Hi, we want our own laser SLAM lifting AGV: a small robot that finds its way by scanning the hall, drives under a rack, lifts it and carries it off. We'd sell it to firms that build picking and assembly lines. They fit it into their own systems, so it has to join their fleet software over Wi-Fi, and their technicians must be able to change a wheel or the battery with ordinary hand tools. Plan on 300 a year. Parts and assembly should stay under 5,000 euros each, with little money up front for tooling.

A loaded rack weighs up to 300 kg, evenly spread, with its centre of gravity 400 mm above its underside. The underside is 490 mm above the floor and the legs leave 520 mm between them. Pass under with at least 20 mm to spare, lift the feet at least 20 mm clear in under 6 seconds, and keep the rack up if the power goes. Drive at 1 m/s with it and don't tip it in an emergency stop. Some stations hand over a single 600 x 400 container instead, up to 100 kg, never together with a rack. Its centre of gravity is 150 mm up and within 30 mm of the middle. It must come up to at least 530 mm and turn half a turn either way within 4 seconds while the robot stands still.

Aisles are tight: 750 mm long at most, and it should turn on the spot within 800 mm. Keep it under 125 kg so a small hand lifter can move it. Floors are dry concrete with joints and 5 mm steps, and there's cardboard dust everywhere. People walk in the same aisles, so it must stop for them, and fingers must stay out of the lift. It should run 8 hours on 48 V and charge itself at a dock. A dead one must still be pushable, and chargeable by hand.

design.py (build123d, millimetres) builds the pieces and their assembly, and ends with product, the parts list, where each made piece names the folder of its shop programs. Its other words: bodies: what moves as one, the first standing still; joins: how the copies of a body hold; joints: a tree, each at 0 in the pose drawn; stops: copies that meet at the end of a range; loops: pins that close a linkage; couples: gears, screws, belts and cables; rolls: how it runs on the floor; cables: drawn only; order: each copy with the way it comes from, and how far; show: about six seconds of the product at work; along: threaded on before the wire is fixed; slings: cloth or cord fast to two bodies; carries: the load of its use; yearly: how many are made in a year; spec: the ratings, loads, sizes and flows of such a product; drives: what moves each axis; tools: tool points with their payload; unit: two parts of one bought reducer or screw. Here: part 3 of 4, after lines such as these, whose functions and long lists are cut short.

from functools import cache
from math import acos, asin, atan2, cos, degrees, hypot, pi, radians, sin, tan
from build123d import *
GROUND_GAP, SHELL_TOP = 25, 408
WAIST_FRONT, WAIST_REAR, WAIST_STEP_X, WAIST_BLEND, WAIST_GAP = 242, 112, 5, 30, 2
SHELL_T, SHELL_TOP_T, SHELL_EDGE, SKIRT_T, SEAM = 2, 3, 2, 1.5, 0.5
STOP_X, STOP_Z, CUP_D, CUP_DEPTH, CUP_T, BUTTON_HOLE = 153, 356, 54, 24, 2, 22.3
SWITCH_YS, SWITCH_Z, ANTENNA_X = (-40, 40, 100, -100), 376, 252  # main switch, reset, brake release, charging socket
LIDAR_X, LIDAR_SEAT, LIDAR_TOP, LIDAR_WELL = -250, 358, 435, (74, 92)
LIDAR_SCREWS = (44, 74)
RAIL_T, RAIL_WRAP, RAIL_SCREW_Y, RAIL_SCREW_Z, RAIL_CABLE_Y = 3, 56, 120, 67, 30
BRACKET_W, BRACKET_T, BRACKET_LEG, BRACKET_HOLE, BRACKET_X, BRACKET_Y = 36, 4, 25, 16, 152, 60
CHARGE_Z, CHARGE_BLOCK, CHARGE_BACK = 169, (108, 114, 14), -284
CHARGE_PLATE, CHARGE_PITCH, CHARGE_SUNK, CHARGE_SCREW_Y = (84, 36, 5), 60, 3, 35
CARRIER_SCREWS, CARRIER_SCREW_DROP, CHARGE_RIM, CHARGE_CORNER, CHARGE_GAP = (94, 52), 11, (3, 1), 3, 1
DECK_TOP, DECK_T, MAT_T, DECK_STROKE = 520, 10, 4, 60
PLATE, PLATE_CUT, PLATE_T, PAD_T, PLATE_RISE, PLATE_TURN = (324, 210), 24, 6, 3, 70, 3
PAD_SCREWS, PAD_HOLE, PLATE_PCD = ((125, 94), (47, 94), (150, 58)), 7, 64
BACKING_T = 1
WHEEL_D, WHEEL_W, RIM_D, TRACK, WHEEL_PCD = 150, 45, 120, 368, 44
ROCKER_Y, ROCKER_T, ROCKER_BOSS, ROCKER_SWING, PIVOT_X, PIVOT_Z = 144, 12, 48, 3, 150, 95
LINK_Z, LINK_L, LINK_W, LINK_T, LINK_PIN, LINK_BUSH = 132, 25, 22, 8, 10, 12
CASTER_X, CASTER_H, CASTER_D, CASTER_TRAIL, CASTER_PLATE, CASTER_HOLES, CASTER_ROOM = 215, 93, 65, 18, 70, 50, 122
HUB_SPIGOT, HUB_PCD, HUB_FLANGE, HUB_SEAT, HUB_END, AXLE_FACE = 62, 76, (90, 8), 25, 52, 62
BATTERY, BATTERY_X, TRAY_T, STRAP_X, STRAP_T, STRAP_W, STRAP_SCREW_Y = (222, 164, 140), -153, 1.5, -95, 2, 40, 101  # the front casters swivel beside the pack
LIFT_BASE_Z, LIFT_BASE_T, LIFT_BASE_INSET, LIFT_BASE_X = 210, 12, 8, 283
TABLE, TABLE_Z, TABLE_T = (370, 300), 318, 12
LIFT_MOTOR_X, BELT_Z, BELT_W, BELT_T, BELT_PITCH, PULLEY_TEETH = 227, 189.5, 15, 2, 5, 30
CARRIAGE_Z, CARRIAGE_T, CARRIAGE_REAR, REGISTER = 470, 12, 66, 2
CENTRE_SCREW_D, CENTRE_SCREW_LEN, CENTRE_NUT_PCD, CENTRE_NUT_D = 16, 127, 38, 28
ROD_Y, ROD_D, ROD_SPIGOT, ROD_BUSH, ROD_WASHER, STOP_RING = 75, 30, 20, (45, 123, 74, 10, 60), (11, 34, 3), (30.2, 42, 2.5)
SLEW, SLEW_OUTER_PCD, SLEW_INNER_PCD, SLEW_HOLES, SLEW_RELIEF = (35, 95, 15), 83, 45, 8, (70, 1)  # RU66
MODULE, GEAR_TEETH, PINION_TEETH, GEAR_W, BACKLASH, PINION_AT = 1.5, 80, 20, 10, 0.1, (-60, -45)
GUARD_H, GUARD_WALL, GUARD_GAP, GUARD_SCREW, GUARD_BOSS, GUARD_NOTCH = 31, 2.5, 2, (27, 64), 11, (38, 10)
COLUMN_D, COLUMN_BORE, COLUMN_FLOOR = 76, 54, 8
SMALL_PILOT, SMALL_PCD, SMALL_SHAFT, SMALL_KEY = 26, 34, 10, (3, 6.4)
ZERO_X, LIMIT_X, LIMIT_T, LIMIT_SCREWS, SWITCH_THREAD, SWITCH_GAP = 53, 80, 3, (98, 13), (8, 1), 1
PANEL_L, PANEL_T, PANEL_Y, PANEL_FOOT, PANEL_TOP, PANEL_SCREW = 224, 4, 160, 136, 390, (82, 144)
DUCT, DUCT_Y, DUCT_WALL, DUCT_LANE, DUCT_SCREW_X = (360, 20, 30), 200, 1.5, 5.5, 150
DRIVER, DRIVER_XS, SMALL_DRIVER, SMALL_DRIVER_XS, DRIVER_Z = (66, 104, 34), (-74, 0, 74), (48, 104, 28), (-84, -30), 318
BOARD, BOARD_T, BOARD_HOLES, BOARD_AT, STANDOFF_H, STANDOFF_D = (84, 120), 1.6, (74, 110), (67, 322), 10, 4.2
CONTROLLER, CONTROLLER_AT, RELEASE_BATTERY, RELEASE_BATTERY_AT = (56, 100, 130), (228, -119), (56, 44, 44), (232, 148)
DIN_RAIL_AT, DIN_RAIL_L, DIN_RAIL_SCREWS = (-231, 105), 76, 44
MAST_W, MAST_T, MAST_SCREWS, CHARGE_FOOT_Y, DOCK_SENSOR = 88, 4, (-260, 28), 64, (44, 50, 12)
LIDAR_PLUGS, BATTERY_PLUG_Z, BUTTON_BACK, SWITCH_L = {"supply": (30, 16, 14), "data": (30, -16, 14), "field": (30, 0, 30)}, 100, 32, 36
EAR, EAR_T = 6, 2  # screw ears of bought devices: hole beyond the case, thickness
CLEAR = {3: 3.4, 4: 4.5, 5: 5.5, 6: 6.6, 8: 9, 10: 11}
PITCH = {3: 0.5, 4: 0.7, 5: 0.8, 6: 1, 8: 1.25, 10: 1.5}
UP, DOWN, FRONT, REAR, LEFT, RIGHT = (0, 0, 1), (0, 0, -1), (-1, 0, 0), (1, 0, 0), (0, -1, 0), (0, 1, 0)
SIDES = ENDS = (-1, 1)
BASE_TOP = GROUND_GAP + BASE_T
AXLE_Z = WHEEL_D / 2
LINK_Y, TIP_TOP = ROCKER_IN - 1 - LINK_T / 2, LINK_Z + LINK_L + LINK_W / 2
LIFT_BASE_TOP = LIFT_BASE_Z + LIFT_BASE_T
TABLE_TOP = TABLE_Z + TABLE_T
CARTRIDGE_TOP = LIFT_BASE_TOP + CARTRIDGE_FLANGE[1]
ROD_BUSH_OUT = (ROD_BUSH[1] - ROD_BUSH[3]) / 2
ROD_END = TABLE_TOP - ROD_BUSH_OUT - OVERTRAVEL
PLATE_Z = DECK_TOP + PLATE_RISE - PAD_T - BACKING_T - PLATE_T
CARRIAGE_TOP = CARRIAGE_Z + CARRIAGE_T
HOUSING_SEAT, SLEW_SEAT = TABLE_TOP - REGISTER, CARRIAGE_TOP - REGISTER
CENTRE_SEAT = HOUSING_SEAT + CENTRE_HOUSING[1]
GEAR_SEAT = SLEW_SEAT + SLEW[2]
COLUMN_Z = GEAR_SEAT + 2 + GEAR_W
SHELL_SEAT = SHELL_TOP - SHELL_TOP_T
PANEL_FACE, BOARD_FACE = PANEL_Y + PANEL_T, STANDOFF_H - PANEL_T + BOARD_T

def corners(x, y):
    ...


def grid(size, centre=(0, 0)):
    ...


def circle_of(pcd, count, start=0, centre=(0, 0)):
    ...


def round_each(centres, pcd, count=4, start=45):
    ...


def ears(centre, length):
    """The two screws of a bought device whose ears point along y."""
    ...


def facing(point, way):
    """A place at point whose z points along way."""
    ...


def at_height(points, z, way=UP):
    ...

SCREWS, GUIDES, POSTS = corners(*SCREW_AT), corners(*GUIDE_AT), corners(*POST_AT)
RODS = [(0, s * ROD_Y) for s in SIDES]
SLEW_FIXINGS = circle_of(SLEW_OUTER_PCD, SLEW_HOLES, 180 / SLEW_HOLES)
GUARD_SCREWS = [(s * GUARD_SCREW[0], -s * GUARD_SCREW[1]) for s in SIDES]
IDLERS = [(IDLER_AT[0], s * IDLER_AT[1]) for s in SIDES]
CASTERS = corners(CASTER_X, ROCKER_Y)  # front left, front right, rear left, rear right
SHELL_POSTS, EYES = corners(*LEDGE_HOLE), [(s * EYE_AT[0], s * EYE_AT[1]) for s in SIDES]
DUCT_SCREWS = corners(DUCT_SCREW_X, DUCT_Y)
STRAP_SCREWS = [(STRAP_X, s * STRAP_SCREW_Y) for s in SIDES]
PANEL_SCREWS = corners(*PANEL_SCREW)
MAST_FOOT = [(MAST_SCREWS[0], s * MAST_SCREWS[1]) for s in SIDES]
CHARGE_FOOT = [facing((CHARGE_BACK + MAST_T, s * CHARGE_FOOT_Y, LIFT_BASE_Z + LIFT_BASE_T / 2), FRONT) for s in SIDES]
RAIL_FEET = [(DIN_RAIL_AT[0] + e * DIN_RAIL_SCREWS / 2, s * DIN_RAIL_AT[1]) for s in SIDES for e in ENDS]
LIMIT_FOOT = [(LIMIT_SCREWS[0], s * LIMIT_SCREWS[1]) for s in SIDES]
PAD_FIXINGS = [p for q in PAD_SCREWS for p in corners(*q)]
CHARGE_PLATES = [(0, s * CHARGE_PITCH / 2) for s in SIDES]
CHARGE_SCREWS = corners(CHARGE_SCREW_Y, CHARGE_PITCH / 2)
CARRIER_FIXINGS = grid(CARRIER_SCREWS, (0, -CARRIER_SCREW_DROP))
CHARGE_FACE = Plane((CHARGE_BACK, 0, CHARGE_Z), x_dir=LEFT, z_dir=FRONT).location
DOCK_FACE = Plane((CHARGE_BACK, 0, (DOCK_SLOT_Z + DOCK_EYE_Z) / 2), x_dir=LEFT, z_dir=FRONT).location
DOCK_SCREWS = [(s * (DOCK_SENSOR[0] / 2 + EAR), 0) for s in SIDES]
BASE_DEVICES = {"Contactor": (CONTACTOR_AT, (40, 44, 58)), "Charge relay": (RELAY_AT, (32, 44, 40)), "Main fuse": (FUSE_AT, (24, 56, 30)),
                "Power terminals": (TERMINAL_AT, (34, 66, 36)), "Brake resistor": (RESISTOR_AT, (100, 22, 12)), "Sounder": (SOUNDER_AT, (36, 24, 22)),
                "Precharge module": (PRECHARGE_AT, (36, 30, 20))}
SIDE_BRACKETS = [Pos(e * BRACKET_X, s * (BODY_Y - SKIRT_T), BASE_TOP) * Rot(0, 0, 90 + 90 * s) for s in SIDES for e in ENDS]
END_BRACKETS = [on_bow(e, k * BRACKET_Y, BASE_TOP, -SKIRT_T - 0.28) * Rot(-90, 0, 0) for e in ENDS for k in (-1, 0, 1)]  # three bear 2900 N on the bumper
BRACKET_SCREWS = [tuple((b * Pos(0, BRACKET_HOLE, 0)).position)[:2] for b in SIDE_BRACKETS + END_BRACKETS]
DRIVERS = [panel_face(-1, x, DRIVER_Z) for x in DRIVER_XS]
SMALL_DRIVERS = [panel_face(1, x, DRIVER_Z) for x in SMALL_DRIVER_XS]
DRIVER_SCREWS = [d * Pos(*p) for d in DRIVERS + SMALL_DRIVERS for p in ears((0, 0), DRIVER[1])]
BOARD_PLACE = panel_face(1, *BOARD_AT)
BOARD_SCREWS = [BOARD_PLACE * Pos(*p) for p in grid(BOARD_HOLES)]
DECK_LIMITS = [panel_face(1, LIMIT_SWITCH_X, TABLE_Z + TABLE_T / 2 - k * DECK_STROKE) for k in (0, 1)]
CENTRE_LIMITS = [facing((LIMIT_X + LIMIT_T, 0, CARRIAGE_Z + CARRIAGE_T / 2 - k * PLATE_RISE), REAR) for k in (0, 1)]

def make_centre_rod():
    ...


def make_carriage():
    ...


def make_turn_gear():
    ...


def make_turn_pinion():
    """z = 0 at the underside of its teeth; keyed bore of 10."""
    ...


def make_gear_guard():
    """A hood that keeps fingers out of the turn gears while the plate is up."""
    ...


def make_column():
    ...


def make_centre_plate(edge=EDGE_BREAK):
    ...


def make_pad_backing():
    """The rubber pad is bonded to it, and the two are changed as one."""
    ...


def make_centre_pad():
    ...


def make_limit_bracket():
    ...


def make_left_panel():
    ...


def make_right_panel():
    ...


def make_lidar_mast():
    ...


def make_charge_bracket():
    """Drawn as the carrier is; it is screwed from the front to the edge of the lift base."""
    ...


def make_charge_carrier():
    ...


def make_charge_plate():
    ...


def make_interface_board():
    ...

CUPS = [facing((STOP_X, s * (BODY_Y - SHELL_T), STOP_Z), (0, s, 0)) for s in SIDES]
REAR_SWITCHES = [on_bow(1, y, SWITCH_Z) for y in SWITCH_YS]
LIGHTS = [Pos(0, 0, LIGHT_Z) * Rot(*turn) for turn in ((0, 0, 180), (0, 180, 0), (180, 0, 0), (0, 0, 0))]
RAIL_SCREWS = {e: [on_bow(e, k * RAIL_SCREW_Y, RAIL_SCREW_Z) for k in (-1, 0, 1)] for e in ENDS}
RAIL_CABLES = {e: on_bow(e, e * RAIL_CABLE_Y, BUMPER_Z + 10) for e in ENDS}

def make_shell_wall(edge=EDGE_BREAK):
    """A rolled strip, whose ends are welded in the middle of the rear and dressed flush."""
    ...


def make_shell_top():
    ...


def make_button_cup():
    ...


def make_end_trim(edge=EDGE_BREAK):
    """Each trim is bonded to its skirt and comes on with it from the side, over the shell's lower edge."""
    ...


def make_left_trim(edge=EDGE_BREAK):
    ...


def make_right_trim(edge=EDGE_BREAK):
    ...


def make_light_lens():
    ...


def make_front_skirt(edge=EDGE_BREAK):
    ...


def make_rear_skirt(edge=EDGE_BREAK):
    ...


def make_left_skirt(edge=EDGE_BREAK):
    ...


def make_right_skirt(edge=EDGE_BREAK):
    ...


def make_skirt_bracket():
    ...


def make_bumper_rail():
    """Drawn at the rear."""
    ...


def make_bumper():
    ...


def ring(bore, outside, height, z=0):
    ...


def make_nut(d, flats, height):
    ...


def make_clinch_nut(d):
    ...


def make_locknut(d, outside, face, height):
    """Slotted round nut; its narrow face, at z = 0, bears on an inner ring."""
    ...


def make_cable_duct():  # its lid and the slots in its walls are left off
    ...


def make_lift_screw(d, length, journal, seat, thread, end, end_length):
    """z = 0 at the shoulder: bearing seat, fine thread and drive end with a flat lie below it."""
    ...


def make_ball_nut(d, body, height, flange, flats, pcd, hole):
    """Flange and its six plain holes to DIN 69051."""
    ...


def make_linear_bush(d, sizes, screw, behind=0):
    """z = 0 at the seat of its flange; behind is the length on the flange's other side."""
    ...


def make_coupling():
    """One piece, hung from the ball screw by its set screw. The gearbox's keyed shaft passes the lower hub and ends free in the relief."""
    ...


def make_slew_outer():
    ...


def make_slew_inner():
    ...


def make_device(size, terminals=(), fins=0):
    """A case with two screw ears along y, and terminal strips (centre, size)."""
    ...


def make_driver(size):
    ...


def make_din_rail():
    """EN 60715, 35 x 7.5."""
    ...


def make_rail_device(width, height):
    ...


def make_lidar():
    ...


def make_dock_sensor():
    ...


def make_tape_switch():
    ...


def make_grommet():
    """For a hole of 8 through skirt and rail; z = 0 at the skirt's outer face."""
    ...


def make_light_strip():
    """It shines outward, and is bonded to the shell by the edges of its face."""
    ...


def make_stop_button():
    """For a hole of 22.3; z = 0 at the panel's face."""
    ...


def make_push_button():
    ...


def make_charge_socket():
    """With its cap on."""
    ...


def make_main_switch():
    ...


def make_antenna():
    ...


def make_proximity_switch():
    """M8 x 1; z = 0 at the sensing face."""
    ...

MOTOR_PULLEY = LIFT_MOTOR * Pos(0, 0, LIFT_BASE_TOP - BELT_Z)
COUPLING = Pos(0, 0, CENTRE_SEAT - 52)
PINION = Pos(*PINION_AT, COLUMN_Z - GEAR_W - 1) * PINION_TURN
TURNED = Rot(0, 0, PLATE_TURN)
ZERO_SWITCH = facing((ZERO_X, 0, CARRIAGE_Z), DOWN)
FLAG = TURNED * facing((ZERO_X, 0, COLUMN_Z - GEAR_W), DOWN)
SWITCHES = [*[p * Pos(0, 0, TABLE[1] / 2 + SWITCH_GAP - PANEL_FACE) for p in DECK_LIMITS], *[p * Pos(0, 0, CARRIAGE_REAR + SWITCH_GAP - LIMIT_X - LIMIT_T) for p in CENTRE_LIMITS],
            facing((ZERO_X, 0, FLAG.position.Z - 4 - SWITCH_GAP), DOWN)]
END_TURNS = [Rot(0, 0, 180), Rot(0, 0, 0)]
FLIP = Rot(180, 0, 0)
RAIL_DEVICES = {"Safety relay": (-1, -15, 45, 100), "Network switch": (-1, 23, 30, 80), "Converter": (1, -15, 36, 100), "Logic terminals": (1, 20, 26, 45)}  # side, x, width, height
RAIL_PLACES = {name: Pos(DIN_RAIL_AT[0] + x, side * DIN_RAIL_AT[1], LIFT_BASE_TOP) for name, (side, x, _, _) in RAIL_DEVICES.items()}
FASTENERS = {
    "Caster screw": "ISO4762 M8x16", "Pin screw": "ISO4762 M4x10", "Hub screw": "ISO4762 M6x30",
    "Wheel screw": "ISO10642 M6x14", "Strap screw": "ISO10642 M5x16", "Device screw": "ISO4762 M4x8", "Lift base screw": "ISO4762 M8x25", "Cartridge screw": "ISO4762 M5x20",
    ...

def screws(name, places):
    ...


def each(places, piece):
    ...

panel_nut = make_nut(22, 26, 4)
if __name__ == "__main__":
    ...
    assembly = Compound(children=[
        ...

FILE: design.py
        Pos(0, 0, CENTRE_SEAT) * make_lift_screw(CENTRE_SCREW_D, CENTRE_SCREW_LEN, 12, 16, 6, 10, 10),  # Centre ball screw-1
        Pos(0, 0, CARRIAGE_Z) * make_ball_nut(CENTRE_SCREW_D, CENTRE_NUT_D, 32, 48, 40, CENTRE_NUT_PCD, CLEAR[5]),  # Centre ball nut-1
        Pos(0, 0, CENTRE_SEAT - 16) * make_locknut(12, 22, 17, 4),  # Centre locknut-1
        COUPLING * make_coupling(),  # Coupling-1
        *screws("Hub set screw", [COUPLING * facing((-10.5, 0, 25), FRONT), PINION * facing((-11, 0, -6), FRONT)]),  # Hub set screw
        *each(at_height(RODS, TABLE_TOP, DOWN), make_linear_bush(ROD_D, ROD_BUSH, 6, ROD_BUSH_OUT)),  # Rod bush
        *screws("Rod bush screw", at_height(round_each(RODS, ROD_BUSH[4]), TABLE_TOP + ROD_BUSH[3])),  # Rod bush screw
        *each(at_height(RODS, TABLE_TOP + ROD_BUSH[3] + ROD_BUSH_OUT), ring(*STOP_RING)),  # Stop ring
        *each(at_height(RODS, CARRIAGE_Z, DOWN), make_centre_rod()),  # Centre rod
        *each(at_height(RODS, CARRIAGE_TOP) + at_height(RODS, ROD_END, DOWN), ring(*ROD_WASHER)),  # Rod washer
        *screws("Rod screw", at_height(RODS, CARRIAGE_TOP + ROD_WASHER[2]) + at_height(RODS, ROD_END - ROD_WASHER[2], DOWN)),  # Rod screw
        Pos(0, 0, CARRIAGE_Z) * make_carriage(),  # Carriage-1
        *screws("Centre nut screw", at_height(circle_of(CENTRE_NUT_PCD, 4, 45), CARRIAGE_Z - 10, DOWN)),  # Centre nut screw
        Pos(0, 0, SLEW_SEAT) * make_slew_outer(),  # Slewing bearing outer-1
        Pos(0, 0, SLEW_SEAT) * TURNED * make_slew_inner(),  # Slewing bearing inner-1
        *screws("Slew screw", at_height(SLEW_FIXINGS, GEAR_SEAT - 4.4)),  # Slew screw
        Pos(0, 0, GEAR_SEAT) * TURNED * make_turn_gear(),  # Turn gear-1
        *screws("Flag screw", [FLAG]),  # Flag screw
        PINION * make_turn_pinion(),  # Turn pinion-1
        Pos(0, 0, COLUMN_Z) * TURNED * make_column(),  # Column-1
        *screws("Column screw", at_height(circle_of(SLEW_INNER_PCD, SLEW_HOLES, PLATE_TURN), COLUMN_Z + COLUMN_FLOOR)),  # Column screw
        Pos(0, 0, CARRIAGE_TOP) * make_gear_guard(),  # Gear guard-1
        *screws("Guard screw", at_height(GUARD_SCREWS, CARRIAGE_TOP + GUARD_H)),  # Guard screw
        Pos(0, 0, PLATE_Z) * TURNED * make_centre_plate(),  # Centre plate-1
        *screws("Plate screw", at_height(circle_of(PLATE_PCD, 4, PLATE_TURN), PLATE_Z + PLATE_T)),  # Plate screw
        Pos(0, 0, PLATE_Z + PLATE_T) * TURNED * make_pad_backing(),  # Pad backing-1
        Pos(0, 0, PLATE_Z + PLATE_T + BACKING_T) * TURNED * make_centre_pad(),  # Centre pad-1
        *screws("Pad screw", [TURNED * p for p in at_height(PAD_FIXINGS, PLATE_Z + PLATE_T + BACKING_T)]),  # Pad screw
        make_limit_bracket(),  # Limit bracket-1
        *each(SWITCHES, make_proximity_switch()),  # Proximity switch
        *each([*DECK_LIMITS, *CENTRE_LIMITS, ZERO_SWITCH], make_nut(8, 13, 4)),  # Switch nut

        make_left_panel(),  # Left panel-1
        make_right_panel(),  # Right panel-1
        *screws("Panel screw", at_height(PANEL_SCREWS, LIFT_BASE_TOP + PANEL_T) + at_height(LIMIT_FOOT, TABLE_TOP + LIMIT_T)),  # Panel screw
        *each([Pos(0, s * DUCT_Y, LIFT_BASE_TOP) for s in SIDES], make_cable_duct()),  # Cable duct
        *screws("Duct screw", at_height(DUCT_SCREWS, LIFT_BASE_TOP + DUCT_WALL)),  # Duct screw
        *each(DRIVERS, make_driver(DRIVER)),  # Servo driver
        *each(SMALL_DRIVERS, make_driver(SMALL_DRIVER)),  # Small servo driver
        *screws("Device screw", [p * Pos(0, 0, EAR_T) for p in DRIVER_SCREWS]),  # Device screw
        *each([p * Pos(0, 0, -PANEL_T) * FLIP for p in DRIVER_SCREWS], make_clinch_nut(4)),  # Clinch nut M4
        *each([p * Pos(0, 0, -PANEL_T) for p in BOARD_SCREWS], ring(3, STANDOFF_D, STANDOFF_H)),  # Standoff
        BOARD_PLACE * Pos(0, 0, STANDOFF_H - PANEL_T) * make_interface_board(),  # Interface board-1
        *screws("Board screw", [p * Pos(0, 0, BOARD_FACE) for p in BOARD_SCREWS]),  # Board screw
        Pos(*CONTROLLER_AT, LIFT_BASE_TOP) * make_device(CONTROLLER, [((0, 0, CONTROLLER[2]), (20, 90, 6))]),  # Controller-1
        Pos(*RELEASE_BATTERY_AT, LIFT_BASE_TOP) * make_device(RELEASE_BATTERY),  # Release battery-1
        *each([Pos(DIN_RAIL_AT[0], s * DIN_RAIL_AT[1], LIFT_BASE_TOP) for s in SIDES], make_din_rail()),  # DIN rail
        *screws("Device screw", at_height(ears(RELEASE_BATTERY_AT, RELEASE_BATTERY[1]) + ears(CONTROLLER_AT, CONTROLLER[1]), LIFT_BASE_TOP + EAR_T) + at_height(RAIL_FEET, LIFT_BASE_TOP + 1)),  # Device screw
        RAIL_PLACES["Safety relay"] * make_rail_device(*RAIL_DEVICES["Safety relay"][2:]),  # Safety relay-1
        RAIL_PLACES["Network switch"] * make_rail_device(*RAIL_DEVICES["Network switch"][2:]),  # Network switch-1
        RAIL_PLACES["Converter"] * make_rail_device(*RAIL_DEVICES["Converter"][2:]),  # Converter-1
        RAIL_PLACES["Logic terminals"] * make_rail_device(*RAIL_DEVICES["Logic terminals"][2:]),  # Logic terminals-1
        make_lidar_mast(),  # Lidar mast-1
        Pos(LIDAR_X, 0, LIDAR_SEAT) * make_lidar(),  # Lidar-1
        DOCK_FACE * make_dock_sensor(),  # Docking sensor-1
        *screws("Device screw", at_height(grid(LIDAR_SCREWS, (LIDAR_X, 0)), LIDAR_SEAT + 3) + [DOCK_FACE * Pos(*p, EAR_T) for p in DOCK_SCREWS]),  # Device screw
        CHARGE_FACE * make_charge_bracket(),  # Charge bracket-1
        *screws("Mast screw", at_height(MAST_FOOT, LIFT_BASE_Z, DOWN)),  # Mast screw
        *screws("Bracket screw", [p * Pos(0, 0, MAST_T) for p in CHARGE_FOOT]),  # Bracket screw
        CHARGE_FACE * make_charge_carrier(),  # Charge carrier-1
        *screws("Carrier screw", [CHARGE_FACE * Pos(*p, CHARGE_BLOCK[2] - CHARGE_RIM[1]) for p in CARRIER_FIXINGS]),  # Carrier screw

        *each([CHARGE_FACE * Pos(*p, CHARGE_BLOCK[2] - CHARGE_SUNK) for p in CHARGE_PLATES], make_charge_plate()),  # Charge plate
        *screws("Contact screw", [CHARGE_FACE * Pos(*p, CHARGE_BLOCK[2] - CHARGE_SUNK + CHARGE_PLATE[2]) for p in CHARGE_SCREWS]),  # Contact screw
        *screws("Contact stud", [CHARGE_FACE * Pos(*p, CHARGE_BLOCK[2] - CHARGE_SUNK + CHARGE_PLATE[2]) for p in CHARGE_PLATES]),  # Contact stud
        *each([CHARGE_FACE * Pos(*p) * FLIP for p in CHARGE_PLATES], make_nut(6, 10, 5.2)),  # Contact nut

        make_left_skirt(),  # Left skirt-1
        make_right_skirt(),  # Right skirt-1
        make_front_skirt(),  # Front skirt-1
        make_rear_skirt(),  # Rear skirt-1
        *each(SIDE_BRACKETS + END_BRACKETS, make_skirt_bracket()),  # Skirt bracket
        *each(at_height(BRACKET_SCREWS, BASE_TOP + BRACKET_T) + [p * Pos(0, 0, RAIL_T) for e in ENDS for p in RAIL_SCREWS[e]], make_clinch_nut(5)),  # Clinch nut M5
        *each(at_height(STRAP_SCREWS, BASE_TOP + TRAY_T + STRAP_T), make_clinch_nut(5)),  # Clinch nut M5
        *screws("Skirt screw", at_height(BRACKET_SCREWS, GROUND_GAP, DOWN)),  # Skirt screw
        *each(END_TURNS, make_bumper_rail()),  # Bumper rail
        *screws("Rail screw", [p * Pos(0, 0, -SKIRT_T - 0.02) * FLIP for e in ENDS for p in RAIL_SCREWS[e]]),  # Rail screw
        *each(END_TURNS, make_tape_switch()),  # Bumper switch
        *each(RAIL_CABLES.values(), make_grommet()),  # Grommet
        *each(END_TURNS, make_bumper()),  # Bumper
        make_shell_wall(),  # Shell wall-1
        Pos(0, 0, SHELL_SEAT) * make_shell_top(),  # Shell top-1
        *screws("Shell screw", at_height(SHELL_POSTS, SHELL_TOP)),  # Shell screw
        make_left_trim(),  # Left trim-1
        make_right_trim(),  # Right trim-1
        *each([Pos(0, 0, z) * turn for z, turn in zip((WAIST_FRONT, WAIST_REAR), END_TURNS)], make_end_trim()),  # End trim
        *each(LIGHTS, make_light_lens()),  # Light lens
        *each(LIGHTS, make_light_strip()),  # Light strip
        *each(CUPS, make_button_cup()),  # Button cup
        *each([c * Pos(0, 0, CUP_T - CUP_DEPTH) for c in CUPS], make_stop_button()),  # Stop button
        REAR_SWITCHES[0] * make_main_switch(),  # Main switch-1
        REAR_SWITCHES[1] * make_push_button(),  # Reset button-1
        REAR_SWITCHES[2] * make_push_button(),  # Brake release button-1
        REAR_SWITCHES[3] * make_charge_socket(),  # Charging socket-1
        *each([*[c * Pos(0, 0, -CUP_DEPTH) * FLIP for c in CUPS], REAR_SWITCHES[0], *[p * Pos(0, 0, -SHELL_T - 0.19) * FLIP for p in REAR_SWITCHES[1:]]], panel_nut),  # Panel nut
        Pos(ANTENNA_X, 0, SHELL_TOP) * make_antenna(),  # Antenna-1
        facing((ANTENNA_X, 0, SHELL_SEAT), DOWN) * make_nut(12, 18, 6),  # Antenna nut-1
    ])


# ---------------------------------------------------------------- the product

def n(name, first, last=None):
    """The copies first to last; with one number, 1 to that number."""
    return [f"{name}-{k}" for k in (range(first, last + 1) if last else range(1, first + 1))]


def put(copies, way=None, travel=60):
    return {"put": [copies] if isinstance(copies, str) else copies, **({"from": list(way), "travel": travel} if way else {})}


def group(name, *steps):
    return {"group": name, "steps": list(steps)}


def way_of(place, sign=1):
    return [round(sign * v, 4) for v in place.z_axis.direction]


def made(material, finish, **more):
    return {"material": material, "finish": finish, **more}


def bought(name, finish, grams, material="steel", **more):
    return {"bought": name, "finish": finish, "grams": grams, "material": material, **more}


def ordered(screw):
    """A screw with its lock: a nylon patch where it meets plastic cases; none in lock nuts, at the contacts and on the board."""
    if screw in ("Idler bolt", "Contact screw", "Contact stud", "Board screw"):
        return FASTENERS[screw]
    return FASTENERS[screw] + (" with nylon patch" if screw in ("Device screw", "Duct screw") else " with thread lock")


def thread(d, points, z0, z1, pitch=None, male=False):
    return [{"male": male, "d": d, "pitch": pitch or PITCH[d], "from": [*p, z0], "to": [*p, z1]} for p in points]


def hinge(name, on, at, axis=UP, **more):
    return {"name": name, "type": "hinge", "on": on, "moves": name, "at": list(at), "axis": list(axis), **more}


BLUE, RED, BLACK, DARK, ZINC = "#4fb0ee paint", "#9c1a20 paint", "#232327 paint", "#1c1c1e paint", "zinc steel"
STEEL, SHEET, ALU, ALU_SHEET, BLACKENED = "mild steel S235", "steel DC01", "aluminium 6061-T6", "aluminium 5052-H32", "blackened steel"
ANODISED = "#202023 anodised"
ON_AXIS = [(0, 0)]
GEARMOTOR = "servo gearmotor 48 V 400 W 3000 rpm with absolute encoder, brake 1.3 N m and right-angle planetary gearbox 20:1"
SMALL_GEARMOTOR = "servo gearmotor 48 V 100 W 3000 rpm with absolute encoder, brake 0.32 N m and right-angle planetary gearbox 10:1"
CASTER = "twin-wheel swivel caster 65 mm, polyurethane, 200 kg, plate tapped M8"
LEAD_SCREW, CENTRE_BALL_SCREW = "trapezoidal lead screw Tr24 x 5 with flanged bronze nut, wipers at both ends of the nut, greased, end machined for 15 mm bearings", "ball screw SFU1605 16 x 5, wipers at both ends of the nut, end machined for 12 mm bearings"
SCREW_BEARING, CENTRE_BEARING = "angular contact bearing pair 7202 B DB, 15 x 35 x 22", "angular contact bearing pair 7001 DB, 12 x 28 x 16"
SLEWING, IDLER = "crossed roller bearing RU66, 35 x 95 x 15, sealed", "belt idler roller 40 x 18 with ball bearings"

MADE = {
    "Base plate": made(STEEL, BLACK), "Upright": made(STEEL, BLACK), "Upright pad": made(STEEL, BLACK), "Pivot cheek": made(STEEL, BLACK),
    "Rocker arm": made(STEEL, BLACK), "Caster pad": made(STEEL, BLACK), "Pivot boss": made(STEEL, BLACK), "Rear rocker arm": made(STEEL, BLACK),
    "Pivot pin": made("alloy steel 42CrMo4", BLACKENED), "Hub housing": made("steel C45", BLACKENED), "Distance ring": made(STEEL, BLACKENED),
    "Axle": made("alloy steel 42CrMo4", BLACKENED), "Wheel rim": made("steel C45", BLACKENED), "Battery tray": made(SHEET, ZINC), "Battery strap": made(SHEET, ZINC),
    "Lift base": made(ALU, ANODISED), "Cartridge": made("steel C45", BLACKENED), "Cartridge cap": made(STEEL, BLACKENED),
    "Guide shaft": made("hardened shaft steel", "steel"), "Lift table": made(ALU, ANODISED), "Deck post": made(ALU, ANODISED), "Deck bearer": made(ALU, ANODISED),
    "Deck frame": made(ALU, BLUE), "Deck": made(ALU, BLUE), "Deck mat": made("rubber NBR", "#454446 rubber"), "Bellows wall": made("TPU", "#161617 rubber"),
    "Lower cuff frame": made(STEEL, DARK), "Upper cuff frame": made(STEEL, DARK), "Centre housing": made(ALU, ANODISED), "Centre cap": made(STEEL, BLACKENED),
    "Centre rod": made("hardened shaft steel", "steel"), "Carriage": made(ALU, ANODISED, threads=thread(SWITCH_THREAD[0], [(ZERO_X, 0)], 0, CARRIAGE_T, SWITCH_THREAD[1])), "Turn gear": made("steel C45", BLACKENED),
    "Turn pinion": made("steel C45", BLACKENED), "Column": made(ALU, ANODISED), "Gear guard": made("acetal (POM)", "black plastic"), "Centre plate": made(ALU, BLUE),
    "Centre pad": made("rubber NBR", "#49484b rubber"), "Limit bracket": made(SHEET, BLACKENED), "Left panel": made(ALU_SHEET, "aluminium"), "Right panel": made(ALU_SHEET, "aluminium"),
    "Interface board": made("FR4", "green"), "Lidar mast": made(STEEL, DARK), "Charge bracket": made(STEEL, ZINC),
    "Charge carrier": made("phenolic laminate", "#1f8a56 plastic"), "Charge plate": made("copper", "copper"),
    "Left skirt": made(SHEET, BLACK), "Right skirt": made(SHEET, BLACK), "Front skirt": made(SHEET, BLACK), "Rear skirt": made(SHEET, BLACK), "Skirt bracket": made(STEEL, BLACK),
    "Bumper rail": made(ALU_SHEET, ANODISED), "Bumper": made("rubber EPDM", "#252528 rubber"), "Shell wall": made(ALU_SHEET, BLUE), "Shell top": made(ALU_SHEET, BLUE),
    "End trim": made(ALU_SHEET, RED), "Light lens": made("acrylic", "#ffa8a0 plastic"), "Button cup": made(ALU, BLUE), "Left trim": made(ALU_SHEET, RED), "Right trim": made(ALU_SHEET, RED),
    "Stop tab": made(STEEL, BLACK), "Rocker link": made(STEEL, BLACKENED), "Shell post": made("steel C45", BLACKENED), "Pad backing": made(ALU_SHEET, ANODISED)}

BOUGHT = {
    **{name: {"bought": ordered(name)} for name in FASTENERS},
    **{name: {"bought": ordered(name), "finish": BLACKENED} for name in ("Frame screw", "Pad screw", "Plate screw", "Contact screw", "Carrier screw", "Shell screw", "Slew screw", "Gearbox screw", "Shaft screw", "Nut screw", "Guard screw", "Rod screw")},
    "Contact stud": {"bought": FASTENERS["Contact stud"], "finish": "brass", "material": "brass"},
    "Contact nut": {"bought": "ISO4032 M6", "finish": "brass", "material": "brass"}, "Switch nut": {"bought": "ISO4035 M8x1"},
    "Antenna nut": {"bought": "ISO4035 M12x1"}, "Clinch nut M4": {"bought": "CLINCH M4"}, "Clinch nut M5": {"bought": "CLINCH M5"}, "Standoff": {"bought": f"STANDOFF M3x{STANDOFF_H}"},
    "Shaft washer": bought("large washer ISO 7093, 8.4 x 24 x 2", BLACKENED, 6), "Rod washer": bought("large washer ISO 7094, 11 x 34 x 3", BLACKENED, 19),
    "Stop ring": bought("support ring DIN 988, 30 x 42 x 2.5", "steel", 13),
    "Eye bolt": bought("lifting eye bolt DIN 580 M8, 140 kg", ZINC, 60, threads=thread(8, ON_AXIS, 0, -13, male=True)),
    "Pivot bush": bought("flanged plain bush, PTFE-lined bronze on steel, dry running, 20 x 23 x 16.5", "steel", 15, "bronze"),
    "Link bush": bought("plain bush, PTFE-lined bronze on steel, dry running, 10 x 12 x 8", "steel", 2, "bronze"),
    "Link screw": bought("shoulder screw ISO 7379, 10 x 10, M8, with thread lock", BLACKENED, 21, threads=thread(8, ON_AXIS, 0, -13, male=True)),
    "Hub bearing outer": {"bought": "BEARING 6005"}, "Hub bearing inner": {"bought": "BEARING 6005"},
    "Screw bearing outer": bought(SCREW_BEARING, "steel", 60), "Screw bearing inner": bought(SCREW_BEARING, "steel", 32),
    "Centre bearing outer": bought(CENTRE_BEARING, "steel", 28), "Centre bearing inner": bought(CENTRE_BEARING, "steel", 14),
    "Slewing bearing outer": bought(SLEWING, BLACKENED, 360), "Slewing bearing inner": bought(SLEWING, BLACKENED, 260, threads=thread(4, circle_of(SLEW_INNER_PCD, SLEW_HOLES), SLEW[2], 0)),
    "Axle locknut": bought("locknut KM5 M25 x 1.5, self-locking", "steel", 25, threads=thread(25, ON_AXIS, 0, -7, 1.5)),
    "Screw locknut": bought("locknut KM2 M15 x 1, self-locking", "steel", 10, threads=thread(15, ON_AXIS, 0, -5, 1)),
    "Centre locknut": bought("locknut KM1 M12 x 1, self-locking", "steel", 7, threads=thread(12, ON_AXIS, 0, -4, 1)),
    "Idler nut": {"bought": "ISO7040 M8"}, "Idler washer": {"bought": "ISO7089 M8"},
    "Panel nut": bought("panel nut M22 x 1", "black plastic", 3, "PA6", threads=thread(22, ON_AXIS, 0, 4, 1)),
    "Caster plate": bought(CASTER, ZINC, 320, threads=thread(8, grid((CASTER_HOLES, CASTER_HOLES)), CASTER_H, CASTER_H - 8)),
    "Caster fork": bought(CASTER, ZINC, 420), "Caster wheel": bought(CASTER, "#c8551e plastic", 320, "TPU"),
    "Rocker buffer": bought("rubber buffer 25 x 30 with M6 stud", "black rubber", 24, "rubber", threads=thread(6, ON_AXIS, 0, -8, male=True)),
    "Droop buffer": bought("polyurethane buffer 25 x 10, 95 Shore A, with M6 stud", "#c8551e plastic", 12, "TPU", threads=thread(6, ON_AXIS, 0, -8, male=True)),
    "Lift buffer": bought("polyurethane buffer sleeve 20 x 27 x 25", "#c8551e plastic", 8, "TPU"),
    "Cable duct": bought("slotted wiring duct 20 x 30, 360 long", "grey plastic", 55, "PVC"),
    "Tyre": bought("polyurethane tyre 150 x 45 x 120, 92 Shore A", "#c8551e plastic", 360, "TPU"),
    "Gearmotor": bought(GEARMOTOR, DARK, 3300, "aluminium", threads=thread(6, circle_of(HUB_PCD, 6, 30), 0, -10)), "Gearmotor output": bought(GEARMOTOR, "steel", 65),
    "Small gearmotor": bought(SMALL_GEARMOTOR, DARK, 1100, "aluminium", threads=thread(4, circle_of(SMALL_PCD, 4, 45), 0, -12)), "Small gearmotor output": bought(SMALL_GEARMOTOR, "steel", 30),
    "Lead screw": bought(LEAD_SCREW, "steel", 510, threads=thread(15, ON_AXIS, -20, -31, 1, True)),
    "Lead nut": bought(LEAD_SCREW, "bronze", 400, "bronze"),
    "Centre ball screw": bought(CENTRE_BALL_SCREW, "steel", 210, threads=thread(12, ON_AXIS, -14, -22, 1, True)), "Centre ball nut": bought(CENTRE_BALL_SCREW, "steel", 190),
    "Guide bush": bought("flanged linear ball bearing LMF20LUU", "steel", 260), "Rod bush": bought("centre-flanged linear ball bearing LMFC30LUU, 30 x 45 x 123", "steel", 680),
    "Screw pulley": bought("timing pulley HTD 5M, 30 teeth, 15 wide, bore 12", "aluminium", 95, "aluminium", threads=[{"male": False, "d": 5, "pitch": 0.8, "from": [-16, 0, -14], "to": [-5.5, 0, -14]}]),
    "Motor pulley": bought("timing pulley HTD 5M, 30 teeth, 15 wide, bore 14 with keyway", "aluminium", 90, "aluminium", threads=[{"male": False, "d": 5, "pitch": 0.8, "from": [-16, 0, -14], "to": [-7, 0, -14]}]),
    "Belt": bought("timing belt HTD 1325-5M-15, 265 teeth, rubber with glass cords", "black rubber", 80, "rubber"),
    "Idler sleeve": bought(IDLER, "steel", 40), "Idler roller": bought(IDLER, "aluminium", 70, "aluminium"),
    "Coupling": bought("flexible one-piece slit coupling 22 x 30, relieved between its hubs, bores 10, keyed, 5 N m", "steel", 60, threads=[{"male": False, "d": 4, "pitch": 0.7, "from": [-11, 0, 25], "to": [-4.5, 0, 25]}]),
    "Battery": bought("LiFePO4 battery pack 48 V 20 Ah with BMS protection and thermistor", "#2b3a55 paint", 10500),
    "Battery pad": bought("self-adhesive EPDM foam tape 40 x 3", "black rubber", 3, "foam"),
    "Contactor": bought("DC contactor 48 V 100 A, coil 24 V with suppressor, mirror contact", "black plastic", 380, "PA6"),
    "Precharge module": bought("precharge module 48 V with 22 ohm resistor, relay and delayed coil output", "black plastic", 60, "PA6"),
    "Release battery": bought("buffer module 24 V with NiMH cells, charger and fuse, for 30 minutes at 0.7 A", "#3a3d42 paint", 300, "aluminium"),
    "Charge relay": bought("DC relay 60 V 40 A, coil 24 V 2 W", "black plastic", 110, "PA6"),
    "Main fuse": bought("fuse holder with strip fuse 58 V 40 A", "black plastic", 70, "PA6"),
    "Power terminals": bought("fused distribution block, 3 poles, 80 A, blade fuses 58 V: 3 x 20 A, 2 x 7.5 A, 5 A", "grey plastic", 140, "PA6"),
    "Brake resistor": bought("braking resistor 10 ohm 60 W, aluminium case", "aluminium", 90, "aluminium"),
    "Sounder": bought("warning sounder 24 V 1 W", "black plastic", 30, "ABS"),
    "Servo driver": bought("servo driver 48 V 15 A, 45 A peak, CANopen, two-channel STO, brake output with its own 24 V input", DARK, 320, "aluminium"),
    "Small servo driver": bought("servo driver 48 V 5 A, 15 A peak, CANopen, two-channel STO, brake output with its own 24 V input", DARK, 200, "aluminium"),
    "Controller": bought("fanless navigation controller 24 V 18 W with IMU, CAN, RS-485, Ethernet and Wi-Fi", "#3a3d42 paint", 900, "aluminium"),
    "DIN rail": bought("DIN rail EN 60715, 35 x 7.5", ZINC, 24),
    "Safety relay": bought("configurable two-channel safety relay 24 V 3 W for stop buttons, 8k2 edges and OSSD, three pairs of force-guided contacts, rail clip", "yellow plastic", 330, "PA6"),
    "Network switch": bought("Ethernet switch, 5 ports, 24 V 2 W, rail clip", "#3a3d42 paint", 220, "aluminium"),
    "Converter": bought("DC-DC converter 48 V to 24 V 120 W, fused, rail clip", "aluminium", 500, "aluminium"),
    "Logic terminals": bought("fused terminal block 24 V, 7 ways, rail clip", "grey plastic", 90, "PA6"),
    "Lidar": bought("2D lidar scanner 270 degrees, 25 m, with protective fields and two OSSD outputs, 24 V 4 W", "#1a0c10 plastic", 250, "PC"),
    "Docking sensor": bought("infrared docking sensor 24 V 1 W", "black plastic", 40, "ABS"),
    "Proximity switch": bought("inductive proximity switch M8, 2 mm on all metals (factor 1), 24 V PNP", "steel", 15, threads=thread(8, ON_AXIS, 0, 30, 1, True)),
    "Bumper switch": bought("tape switch 14 x 5 with 8k2 end resistor", "yellow rubber", 35, "rubber"),
    "Grommet": bought("cable grommet for a hole of 8", "black rubber", 1, "rubber"),
    "Light strip": bought("LED strip 24 V 1 W, red, polyurethane coated", "white plastic", 4, "TPU"),
    "Stop button": bought("emergency stop button 22 mm, 2 NC, twist to release", "#c81e22 plastic", 45, "PA6", threads=thread(22, ON_AXIS, 0, -14, 1, True)),
    "Reset button": bought("push button 22 mm, 24 V", "green plastic", 25, "PA6", threads=thread(22, ON_AXIS, 0, -14, 1, True)),
    "Brake release button": bought("push button 22 mm, hold to run, 2 NO, 24 V 3 A", "yellow plastic", 30, "PA6", threads=thread(22, ON_AXIS, 0, -14, 1, True)),
    "Charging socket": bought("keyed panel socket 22 mm, 2 shrouded poles, 60 V 30 A, with cap", "black plastic", 35, "PA6", threads=thread(22, ON_AXIS, 0, -14, 1, True)),
    "Main switch": bought("battery isolator switch 48 V 100 A with key", "black plastic", 110, "PA6", threads=thread(22, ON_AXIS, -2, 7, 1, True)),
    "Antenna": bought("puck antenna 2.4 and 5 GHz", "black plastic", 35, "ABS", threads=thread(12, ON_AXIS, 0, -12, 1, True))}

HANDS, WHERE = ("left", "right"), ("front left", "front right", "rear left", "rear right")


def of_side(name, k, count=1):
    """The copies on the left (0) or right (1), count on each."""
    return n(name, k * count + 1, (k + 1) * count)


def rocker_steps(k):
    hand, out, inward = HANDS[k], (0, SIDES[k], 0), (0, -SIDES[k], 0)
    one = lambda *names: [f"{name}-{k + 1}" for name in names]
    bearing = lambda j: [f"Hub bearing outer-{2 * k + j}", f"Hub bearing inner-{2 * k + j}"]
    weld = lambda c: [put(f"Caster pad-{c + 1}", DOWN), put(f"Pivot boss-{c + 1}", out)]
    bushes = lambda c: [put(f"Pivot bush-{2 * c + 1}", RIGHT), put(f"Pivot bush-{2 * c + 2}", LEFT)]
    caster = lambda c: [put([f"Caster {part}-{c + 1}" for part in ("plate", "fork", "wheel")], DOWN), put(of_side("Caster screw", c, 4), UP)]
    return [group(f"{hand} hub", put(one("Hub housing")), put(bearing(2), inward), put(bearing(1), inward), put(one("Axle"), out, 70), put(one("Axle locknut"), inward), put(one("Distance ring"), inward)),
            group(f"{hand} wheel", put(one("Wheel rim")), put(one("Tyre"), inward)),
            group(f"{hand} link", put(one("Rocker link")), put(of_side("Link bush", k, 2), inward, 20)),
            group(f"{hand} rear rocker", put(one("Rear rocker arm")), put(one("Stop tab"), UP), *weld(k + 2), *bushes(k + 2), *caster(k + 2)),
            group(f"{hand} rockers", put(one("Rocker arm")), *weld(k), *bushes(k), put(f"@{hand} hub", out), put(one("Gearmotor", "Gearmotor output"), inward), put(of_side("Hub screw", k, 6), out),
                  put(f"@{hand} wheel", out), put(of_side("Wheel screw", k, 6), out), *caster(k), put(f"@{hand} rear rocker", UP, 170), put(f"@{hand} link", inward, 30), put(of_side("Link screw", k, 2), inward, 30)),
            put(f"@{hand} rockers", UP, 230), put([f"Pivot pin-{c + 1}" for c in (k, k + 2)], out, 80), put(of_side("Pin screw", k, 2) + of_side("Pin screw", k + 2, 2), out)]


def side_skirt_steps(k):
    name = f"{HANDS[k]} skirt"
    return [group(name, put(f"{name.capitalize()}-1"), put(of_side("Skirt bracket", k, 2), (0, -SIDES[k], 0)), put(of_side("Clinch nut M5", k, 2), UP, 30), put(f"{HANDS[k].capitalize()} trim-1", (0, SIDES[k], 0), 100)),
            put(f"@{name}", (0, SIDES[k], 0), 100), put(of_side("Skirt screw", k, 2), DOWN)]


def end_skirt_steps(k):
    end, out, rail = ("front", "rear")[k], (ENDS[k], 0, 0), RAIL_SCREWS[ENDS[k]]
    three = lambda name: n(name, 5 + 3 * k, 7 + 3 * k)
    return [group(f"{end} rail", put(f"Bumper rail-{k + 1}"), *[put(f"Clinch nut M5-{11 + 3 * k + j}", way_of(p), 20) for j, p in enumerate(rail)], put(f"Bumper switch-{k + 1}", out), put(f"Bumper-{k + 1}", out, 90)),
            group(f"{end} skirt", put(f"{end.capitalize()} skirt-1"), put(three("Skirt bracket"), (-ENDS[k], 0, 0)), put(three("Clinch nut M5"), UP, 30), put(f"End trim-{k + 1}", out), put(f"@{end} rail", out, 90),
                  *[put(f"Rail screw-{1 + 3 * k + j}", way_of(p, -1), 20) for j, p in enumerate(rail)], put(f"Grommet-{k + 1}", way_of(RAIL_CABLES[ENDS[k]], -1), 20)),
            put(f"@{end} skirt", out, 120), put(three("Skirt screw"), DOWN)]


# Service. Each skirt draws straight off with its trim once its screws are out, the end ones first; a hexagon key reaches these
#   from the side, under the edge. Behind the side skirts lie wheels, rockers and belt, behind the rear one the main fuse. Behind
#   the front one, with the charging block off, the battery slides out on its tray once the strap's two screws are out.
#   With the centre plate off, four screws in the ledge and four under its holes free deck, bellows and shell, which lift off
#   drivers, board and controller as one, with the deck at any height. Slings reach the two eye bolts through the opening.
ORDER = [
    put("Base plate-1"), put(n("Upright", 4), UP), put(n("Pivot cheek", 8), UP), put(n("Upright pad", 4), UP), put(n("Droop buffer", 2), UP),
    put([f"{name}-1" for name in BASE_DEVICES], UP, 200), put(n("Device screw", 14), UP), *rocker_steps(0), *rocker_steps(1),
    group("mast", put("Lidar mast-1"), put("Lidar-1", UP), put(n("Device screw", 33, 36), UP), put("Docking sensor-1", FRONT), put(n("Device screw", 37, 38), FRONT)),
    group("carriage", put("Carriage-1"), put(["Centre ball screw-1", "Centre ball nut-1"], DOWN), put(n("Centre nut screw", 4), DOWN), put("Centre cap-1", DOWN),
          put(["Centre bearing outer-1", "Centre bearing inner-1"], DOWN), put("Centre locknut-1", DOWN), put("Coupling-1", DOWN), put("Hub set screw-1", FRONT, 20),
          put(n("Centre rod", 2), DOWN), put(n("Rod washer", 2), UP), put(n("Rod screw", 2), UP), put(["Small gearmotor-2", "Small gearmotor output-2"], DOWN), put(n("Gearbox screw", 5, 8), UP),
          put("Turn pinion-1", UP), put("Hub set screw-2", way_of(PINION * facing((0, 0, 0), FRONT)), 20), put("Proximity switch-5", UP), put("Switch nut-5", DOWN, 25)),
    group("table", put("Lift table-1"), put(n("Guide bush", 4), DOWN, 90), put(n("Bush screw", 16), DOWN), put(n("Rod bush", 2), UP, 80), put(n("Rod bush screw", 8), UP), put(n("Stop ring", 2) + n("Eye bolt", 2), UP),
          put(["Small gearmotor-1", "Small gearmotor output-1"], DOWN), put(n("Gearbox screw", 4), UP), put("Centre housing-1", UP), put("@carriage", UP, 140), put(n("Housing screw", 4), UP, 150),
          put(n("Rod washer", 3, 4), DOWN), put(n("Rod screw", 3, 4), DOWN), put(["Slewing bearing outer-1", "Slewing bearing inner-1"], UP), put(n("Slew screw", SLEW_HOLES), UP),
          group("gear", put("Turn gear-1"), put("Flag screw-1", DOWN)), put("@gear", UP), put("Column-1", UP), put(n("Column screw", SLEW_HOLES), UP, 110), put("Gear guard-1", UP, 120), put(n("Guard screw", 2), UP),
          put("Limit bracket-1", UP, 200), put(n("Panel screw", 5, 6), UP),
          put(n("Proximity switch", 3, 4), REAR), put(n("Switch nut", 3, 4), REAR), put(n("Deck post", 4), UP), put(n("Post screw", 4), DOWN)),
    # The table goes onto its guide shafts alone. Each lead screw follows from above with its nut, and the belt comes last.
    group("lift", put("Lift base-1"), put(n("Cartridge", 4), UP), put(n("Screw bearing outer", 4) + n("Screw bearing inner", 4), UP), put(n("Cartridge cap", 4), UP), put(n("Cartridge screw", 16), UP),
          put("Release battery-1", UP), put(n("Device screw", 25, 26), UP), put(["Gearmotor-3", "Gearmotor output-3"], UP), put(n("Lift motor screw", 6), DOWN),
          put("Motor pulley-1", DOWN), put("Pulley set screw-5", way_of(MOTOR_PULLEY * facing((0, 0, 0), FRONT)), 20),
          put(n("Guide shaft", 4), UP), put(n("Shaft washer", 4), DOWN), put(n("Shaft screw", 4), DOWN), put(n("Lift buffer", 4), UP, 190),
          put(n("Idler sleeve", 2) + n("Idler roller", 2), DOWN), put(n("Idler bolt", 2), DOWN, 70), put(n("Idler washer", 2), UP, 25), put(n("Idler nut", 2), UP, 25),
          put("@table", UP, 220), put(n("Shaft washer", 5, 8), UP), put(n("Shaft screw", 5, 8), UP), put(n("Shell post", 4), UP, 200), put(n("Shell post screw", 4), DOWN),
          put(n("Lead screw", 4) + n("Lead nut", 4), UP, 200), put(n("Screw locknut", 4), DOWN), put(n("Nut screw", 16), UP),
          put(n("Screw pulley", 2), DOWN), put(n("Pulley set screw", 2), FRONT, 20), put(n("Screw pulley", 3, 4), DOWN), put(n("Pulley set screw", 3, 4), FRONT, 20),
          {"put": ["Belt-1"], "in_place": "wound"},  # endless: laid over the pulleys with the table on its buffers and the idlers slack
          put(n("Rocker buffer", 2), DOWN), put("@mast", UP), put(n("Mast screw", 2), DOWN),
          put(n("DIN rail", 2) + ["Controller-1"], UP), put(n("Device screw", 27, 32), UP), put(["Network switch-1", "Logic terminals-1"], FRONT, 110), put(["Safety relay-1", "Converter-1"], FRONT, 80)),
    put("@lift", UP, 120), put(n("Lift base screw", 8), UP),
    group("left panel", put("Left panel-1"), put(n("Clinch nut M4", 6), RIGHT, 20), put(n("Servo driver", 3), LEFT), put(n("Device screw", 15, 20), LEFT)),
    group("right panel", put("Right panel-1"), put(n("Clinch nut M4", 7, 10) + n("Standoff", 4), LEFT, 20), put(n("Proximity switch", 2), RIGHT), put(n("Switch nut", 2), RIGHT),
          put(n("Small servo driver", 2) + ["Interface board-1"], RIGHT), put(n("Device screw", 21, 24) + n("Board screw", 4), RIGHT)),
    *[{"put": [f"@{hand} panel"], "path": [[0, 0, 12], [0, 100 * s, 0]]} for hand, s in zip(HANDS, SIDES)], put(n("Panel screw", 4), UP),
    put("Cable duct-1", LEFT), put("Cable duct-2", RIGHT), put(n("Duct screw", 4), UP), put(n("Deck bearer", 2), UP), put(n("Bearer screw", 4), UP),
    group("battery", put("Battery tray-1"), put("Battery-1", UP), put("Battery pad-1", UP), put("Battery strap-1", UP, 150), put(n("Clinch nut M5", 17, 18), UP, 20)),
    put("@battery", FRONT, 300), put(n("Strap screw", 2), DOWN),
    group("charging block", put("Charge carrier-1"), put(n("Charge plate", 2), FRONT), put(n("Contact screw", 4) + n("Contact stud", 2), FRONT), put(n("Contact nut", 2), REAR),
          put("Charge bracket-1", REAR), put(n("Carrier screw", 4), FRONT)),
    put("@charging block", FRONT, 80), put(n("Bracket screw", 2), FRONT),
    group("shell", put("Shell wall-1"), put("Button cup-1", RIGHT), put("Button cup-2", LEFT), put("Shell top-1", UP),
          *[put(f"{name}-{k + 1}", (0.6 * e * i, 0.8 * e * j, 0), 40) for name, e in (("Light lens", 1), ("Light strip", -1)) for k, (i, j) in enumerate(corners(1, 1))],
          put("Stop button-1", LEFT, 70), put("Stop button-2", RIGHT, 70), put("Panel nut-1", RIGHT), put("Panel nut-2", LEFT),
          put("Main switch-1", way_of(REAR_SWITCHES[0], -1)), put("Panel nut-3", way_of(REAR_SWITCHES[0])),
          *[step for k, name in enumerate(("Reset button", "Brake release button", "Charging socket"), 1) for step in (put(f"{name}-1", way_of(REAR_SWITCHES[k])), put(f"Panel nut-{k + 3}", way_of(REAR_SWITCHES[k], -1)))],
          put("Antenna-1", UP), put("Antenna nut-1", DOWN)),
    group("bellows", put("Bellows wall-1"), put(["Lower cuff frame-1", "Upper cuff frame-1"], LEFT), put("Bellows wall-2", FRONT), put("Bellows wall-3", LEFT), put("Bellows wall-4", REAR)),
    group("hood", put("Deck-1"), put("Deck frame-1", DOWN), put(n("Deck screw", 8), UP), put("Deck mat-1", UP), put("@bellows", DOWN, 100), put(n("Cuff screw", 8), DOWN, 120),
          put("@shell", DOWN, 100), put(n("Lower cuff screw", 8), DOWN)),
    put("@hood", UP, 500), put(n("Frame screw", 4), UP), put(n("Shell screw", 4), UP, 130),
    *side_skirt_steps(0), *side_skirt_steps(1), *end_skirt_steps(0), *end_skirt_steps(1),
    group("pad", put("Pad backing-1"), put("Centre pad-1", UP)), put("Centre plate-1", UP), put(n("Plate screw", 4), UP), put("@pad", UP), put(n("Pad screw", 12), UP)]


def joined(first, second, kind):
    """Pairs two lists of copies; a single copy is paired with each of the others."""
    return [[a, b, kind] for a, b in zip(first, [second] * len(first) if isinstance(second, str) else second)]


def twice(copies):
    return [c for c in copies for _ in range(2)]


ROCKER_ARMS = n("Rocker arm", 2) + n("Rear rocker arm", 2)  # in the order of the casters
SKIRTS = [f"{name} skirt-1" for name in ("Left", "Right", "Front", "Rear")]
JOINS = [
    # MAG fillet welds on steel, TIG on the shell, spot welds on the skirts' brackets, hot air on the bellows' corners
    *joined(n("Upright", 4) + n("Pivot cheek", 8), "Base plate-1", "weld"), *joined(n("Upright pad", 4) + [f"Pivot cheek-{k}" for k in (1, 4, 5, 8)], 2 * n("Upright", 4), "weld"),
    *joined(n("Caster pad", 4) + n("Pivot boss", 4), 2 * ROCKER_ARMS, "weld"), *joined(n("Stop tab", 2), n("Rear rocker arm", 2), "weld"),
    *joined(["Shell top-1", *n("Button cup", 2)], "Shell wall-1", "weld"), *joined(n("Skirt bracket", 10), twice(SKIRTS[:2]) + 3 * SKIRTS[2:3] + 3 * SKIRTS[3:], "weld"),
    *joined(n("Pivot bush", 8), twice(n("Pivot boss", 4)), "press"), *joined(n("Link bush", 4), twice(n("Rocker link", 2)), "press"), *joined(n("Lift buffer", 4), n("Guide shaft", 4), "press"),
    *joined(n("Stop ring", 2), n("Rod bush", 2), "rests"),
    *joined(n("Tyre", 2), n("Wheel rim", 2), "glue"),  # a wheel maker casts the tread onto the blasted and primed rim
    *joined(n("Hub bearing outer", 4), twice(n("Hub housing", 2)), "press"), *joined(n("Hub bearing inner", 4), twice(n("Axle", 2)), "press"),
    *joined(n("Clinch nut M4", 6), "Left panel-1", "press"), *joined(n("Clinch nut M4", 7, 10) + n("Standoff", 4), "Right panel-1", "press"),
    *joined(n("Clinch nut M5", 10), n("Skirt bracket", 10), "press"), *joined(n("Clinch nut M5", 11, 13), "Bumper rail-1", "press"), *joined(n("Clinch nut M5", 14, 16), "Bumper rail-2", "press"),
    *joined(n("Clinch nut M5", 17, 18), "Battery strap-1", "press"), *joined(n("Grommet", 2), SKIRTS[2:], "press"),
    *joined(n("Light lens", 4) + n("Light strip", 4), "Shell wall-1", "glue"), *joined(["Left trim-1", "Right trim-1", *n("End trim", 2)], SKIRTS, "glue"),
    ["Deck mat-1", "Deck-1", "glue"], ["Centre pad-1", "Pad backing-1", "glue"], ["Battery pad-1", "Battery-1", "glue"],
    *joined(n("Bumper", 2) + n("Bumper switch", 2), 2 * n("Bumper rail", 2), "glue"), *joined(n("Bellows wall", 4), n("Bellows wall", 2, 4) + ["Bellows wall-1"], "weld"),
    *joined(n("Bellows wall", 4), "Lower cuff frame-1", "glue"), *joined(n("Bellows wall", 4), "Upper cuff frame-1", "glue"),
    *joined([f"{name}-1" for name in RAIL_DEVICES], twice(n("DIN rail", 2)), "clamp")]


def on_rocker(c):
    """What the rocker of caster c carries."""
    return [ROCKER_ARMS[c], *[f"{name}-{c + 1}" for name in ("Caster pad", "Caster plate", "Pivot boss")], *of_side("Pivot bush", c, 2), *of_side("Caster screw", c, 4)]


BODIES = {
    "chassis": ["Base plate-1"],
    **{f"{hand} rocker": [*on_rocker(k), *[f"{name}-{k + 1}" for name in ("Gearmotor", "Hub housing", "Distance ring")], f"Link screw-{2 * k + 1}",
                          *of_side("Hub bearing outer", k, 2), *of_side("Hub screw", k, 6)] for k, hand in enumerate(HANDS)},
    **{f"{hand} rear rocker": [*on_rocker(k + 2), f"Stop tab-{k + 1}", f"Link screw-{2 * k + 2}"] for k, hand in enumerate(HANDS)},
    **{f"{hand} link": [f"Rocker link-{k + 1}", *of_side("Link bush", k, 2)] for k, hand in enumerate(HANDS)},
    **{f"{hand} wheel": [*[f"{name}-{k + 1}" for name in ("Axle", "Axle locknut", "Wheel rim", "Tyre", "Gearmotor output")], *of_side("Hub bearing inner", k, 2), *of_side("Wheel screw", k, 6)] for k, hand in enumerate(HANDS)},
    **{f"{where} caster swivel": [f"Caster fork-{k + 1}"] for k, where in enumerate(WHERE)},
    **{f"{where} caster wheel": [f"Caster wheel-{k + 1}"] for k, where in enumerate(WHERE)},
    **{f"{where} screw": [f"{name}-{k + 1}" for name in ("Lead screw", "Screw bearing inner", "Screw locknut", "Screw pulley", "Pulley set screw")] for k, where in enumerate(WHERE)},
    **{f"{hand} idler": [f"Idler roller-{k + 1}"] for k, hand in enumerate(HANDS)},
    "motor pulley": ["Gearmotor output-3", "Motor pulley-1", "Pulley set screw-5"],
    "deck": ["Lift table-1", "Deck frame-1", "Deck-1", "Deck mat-1", "Upper cuff frame-1", "Small gearmotor-1", "Centre housing-1", "Centre cap-1", "Centre bearing outer-1", "Limit bracket-1",
             *n("Lead nut", 4), *n("Nut screw", 16), *n("Eye bolt", 2), *n("Guide bush", 4), *n("Bush screw", 16), *n("Deck post", 4), *n("Post screw", 4), *n("Deck bearer", 2), *n("Bearer screw", 4), *n("Frame screw", 4), *n("Deck screw", 8), *n("Cuff screw", 8),
             *n("Gearbox screw", 4), *n("Housing screw", 4), *n("Rod bush", 2), *n("Rod bush screw", 8), *n("Stop ring", 2), *n("Panel screw", 5, 6), *n("Proximity switch", 3, 4), *n("Switch nut", 3, 4)],
    "centre screw": ["Small gearmotor output-1", "Coupling-1", "Hub set screw-1", "Centre ball screw-1", "Centre locknut-1", "Centre bearing inner-1"],
    "carriage": ["Carriage-1", "Centre ball nut-1", "Small gearmotor-2", "Slewing bearing outer-1", "Proximity switch-5", "Switch nut-5", *n("Centre nut screw", 4), *n("Centre rod", 2),
                 *n("Rod washer", 4), *n("Rod screw", 4), *n("Gearbox screw", 5, 8), *n("Slew screw", SLEW_HOLES), "Gear guard-1", *n("Guard screw", 2)],
    "turn pinion": ["Small gearmotor output-2", "Turn pinion-1", "Hub set screw-2"],
    "centre plate": ["Centre plate-1", "Pad backing-1", "Centre pad-1", "Column-1", "Turn gear-1", "Flag screw-1", "Slewing bearing inner-1", *n("Column screw", SLEW_HOLES), *n("Plate screw", 4), *n("Pad screw", 12)]}

JOINTS = [
    *[hinge(f"{hand} rocker", "chassis", (-PIVOT_X, s * ROCKER_Y, PIVOT_Z), RIGHT, range=[-ROCKER_SWING, ROCKER_SWING], holds_by="load") for hand, s in zip(HANDS, SIDES)],
    *[hinge(f"{hand} rear rocker", "chassis", (PIVOT_X, s * ROCKER_Y, PIVOT_Z), RIGHT) for hand, s in zip(HANDS, SIDES)],
    *[hinge(f"{hand} link", f"{hand} rocker", (0, s * LINK_Y, LINK_Z), RIGHT) for hand, s in zip(HANDS, SIDES)],
    *[hinge(f"{hand} wheel", f"{hand} rocker", (0, s * TRACK / 2, AXLE_Z), LEFT) for hand, s in zip(HANDS, SIDES)],
    *[hinge(f"{where} caster swivel", on, (*p, CASTER_H - 14)) for where, on, p in zip(WHERE, ("left rocker", "right rocker", "left rear rocker", "right rear rocker"), CASTERS)],
    *[hinge(f"{where} caster wheel", f"{where} caster swivel", (x + CASTER_TRAIL, y, CASTER_D / 2), LEFT) for where, (x, y) in zip(WHERE, CASTERS)],
    {"name": "deck lift", "type": "slide", "on": "chassis", "moves": "deck", "at": [0, 0, TABLE_Z], "axis": UP, "range": [-DECK_STROKE, 0]},
    *[hinge(f"{where} screw", "chassis", (*p, CARTRIDGE_TOP - 11)) for where, p in zip(WHERE, SCREWS)],
    hinge("motor pulley", "chassis", (LIFT_MOTOR_X, 0, LIFT_BASE_TOP)),
    *[hinge(f"{hand} idler", "chassis", (*p, BELT_Z)) for hand, p in zip(HANDS, IDLERS)],
    # The controller lowers the plate only in line with the opening, and turns it only when it stands above the deck.
    {"name": "centre lift", "type": "slide", "on": "deck", "moves": "carriage", "at": [0, 0, CARRIAGE_Z], "axis": UP, "range": [-PLATE_RISE, 0], "after": {"centre turn": -PLATE_TURN}},
    hinge("centre screw", "deck", (0, 0, CENTRE_SEAT - 8)),
    {"name": "centre turn", "type": "hinge", "on": "carriage", "moves": "centre plate", "at": [0, 0, SLEW_SEAT + SLEW[2] / 2], "axis": UP, "range": [-180 - PLATE_TURN, 180 - PLATE_TURN]},
    hinge("turn pinion", "carriage", (*PINION_AT, CARRIAGE_Z))]


def socket(place, x, y, z, way=UP, body="chassis"):
    """Where a cable ends, in a device's own coordinates, and the way it leaves."""
    at = place * facing((x, y, z), way)
    return body, at.position, at.z_axis.direction


def on_top(name, place, height, points):
    return {f"{name} {k}": socket(place, x, y, height) for k, (x, y) in enumerate(points, 1)}


def rows(xs, count, pitch):
    return [(x, (k - (count - 1) / 2) * pitch) for x in xs for k in range(count)]


def on_base(name, *pattern):
    at, size = BASE_DEVICES[name]
    return on_top(name.lower(), Pos(*at, BASE_TOP), size[2], rows(*pattern))


def on_rail(name, *pattern):
    return on_top(name.lower(), RAIL_PLACES[name], RAIL_DEVICES[name][3] + 3, rows(*pattern))


def driver_sockets(name, place, size):
    """Supply, motor, encoder, resistor and the brake's terminals below; the bus and the safety lead, each with two like sockets, above."""
    inner, outer, end = 9, size[0] / 2 - 7, size[1] / 2 + 5
    ports = {"supply": (-outer, -end, 13), "resistor": (-inner, -end, 20), "brake": (-inner, -end, 12), "encoder": (inner, -end, 12), "motor": (outer, -end, 19),
             "bus 1": (-outer, end, 20), "bus 2": (outer, end, 20), "safety 1": (-inner, end, 12), "safety 2": (inner, end, 12)}
    return {f"{name} driver {port}": socket(place, *p, (0, p[1] / end, 0)) for port, p in ports.items()}


AXES = ("left wheel", "right wheel", "deck", "turn", "centre")
SOCKETS = {
    **{f"battery {pole}": socket(Pos(BATTERY_X, 0, BASE_TOP + TRAY_T), BATTERY[0] / 2 + 10, s * 8, BATTERY_PLUG_Z, REAR) for pole, s in zip(("minus", "plus"), SIDES)},
    **on_base("Main fuse", [0], 4, 14), **on_base("Contactor", (-10, 10), 3, 14), **on_base("Charge relay", [0], 3, 14), **on_base("Power terminals", (-10, 10), 6, 11),
    **on_base("Precharge module", (-10, 10), 2, 16), **{f"release battery {k}": socket(Pos(*RELEASE_BATTERY_AT, LIFT_BASE_TOP), x, RELEASE_BATTERY[1] / 2, 28, RIGHT) for k, x in ((1, -18), (2, -6))},
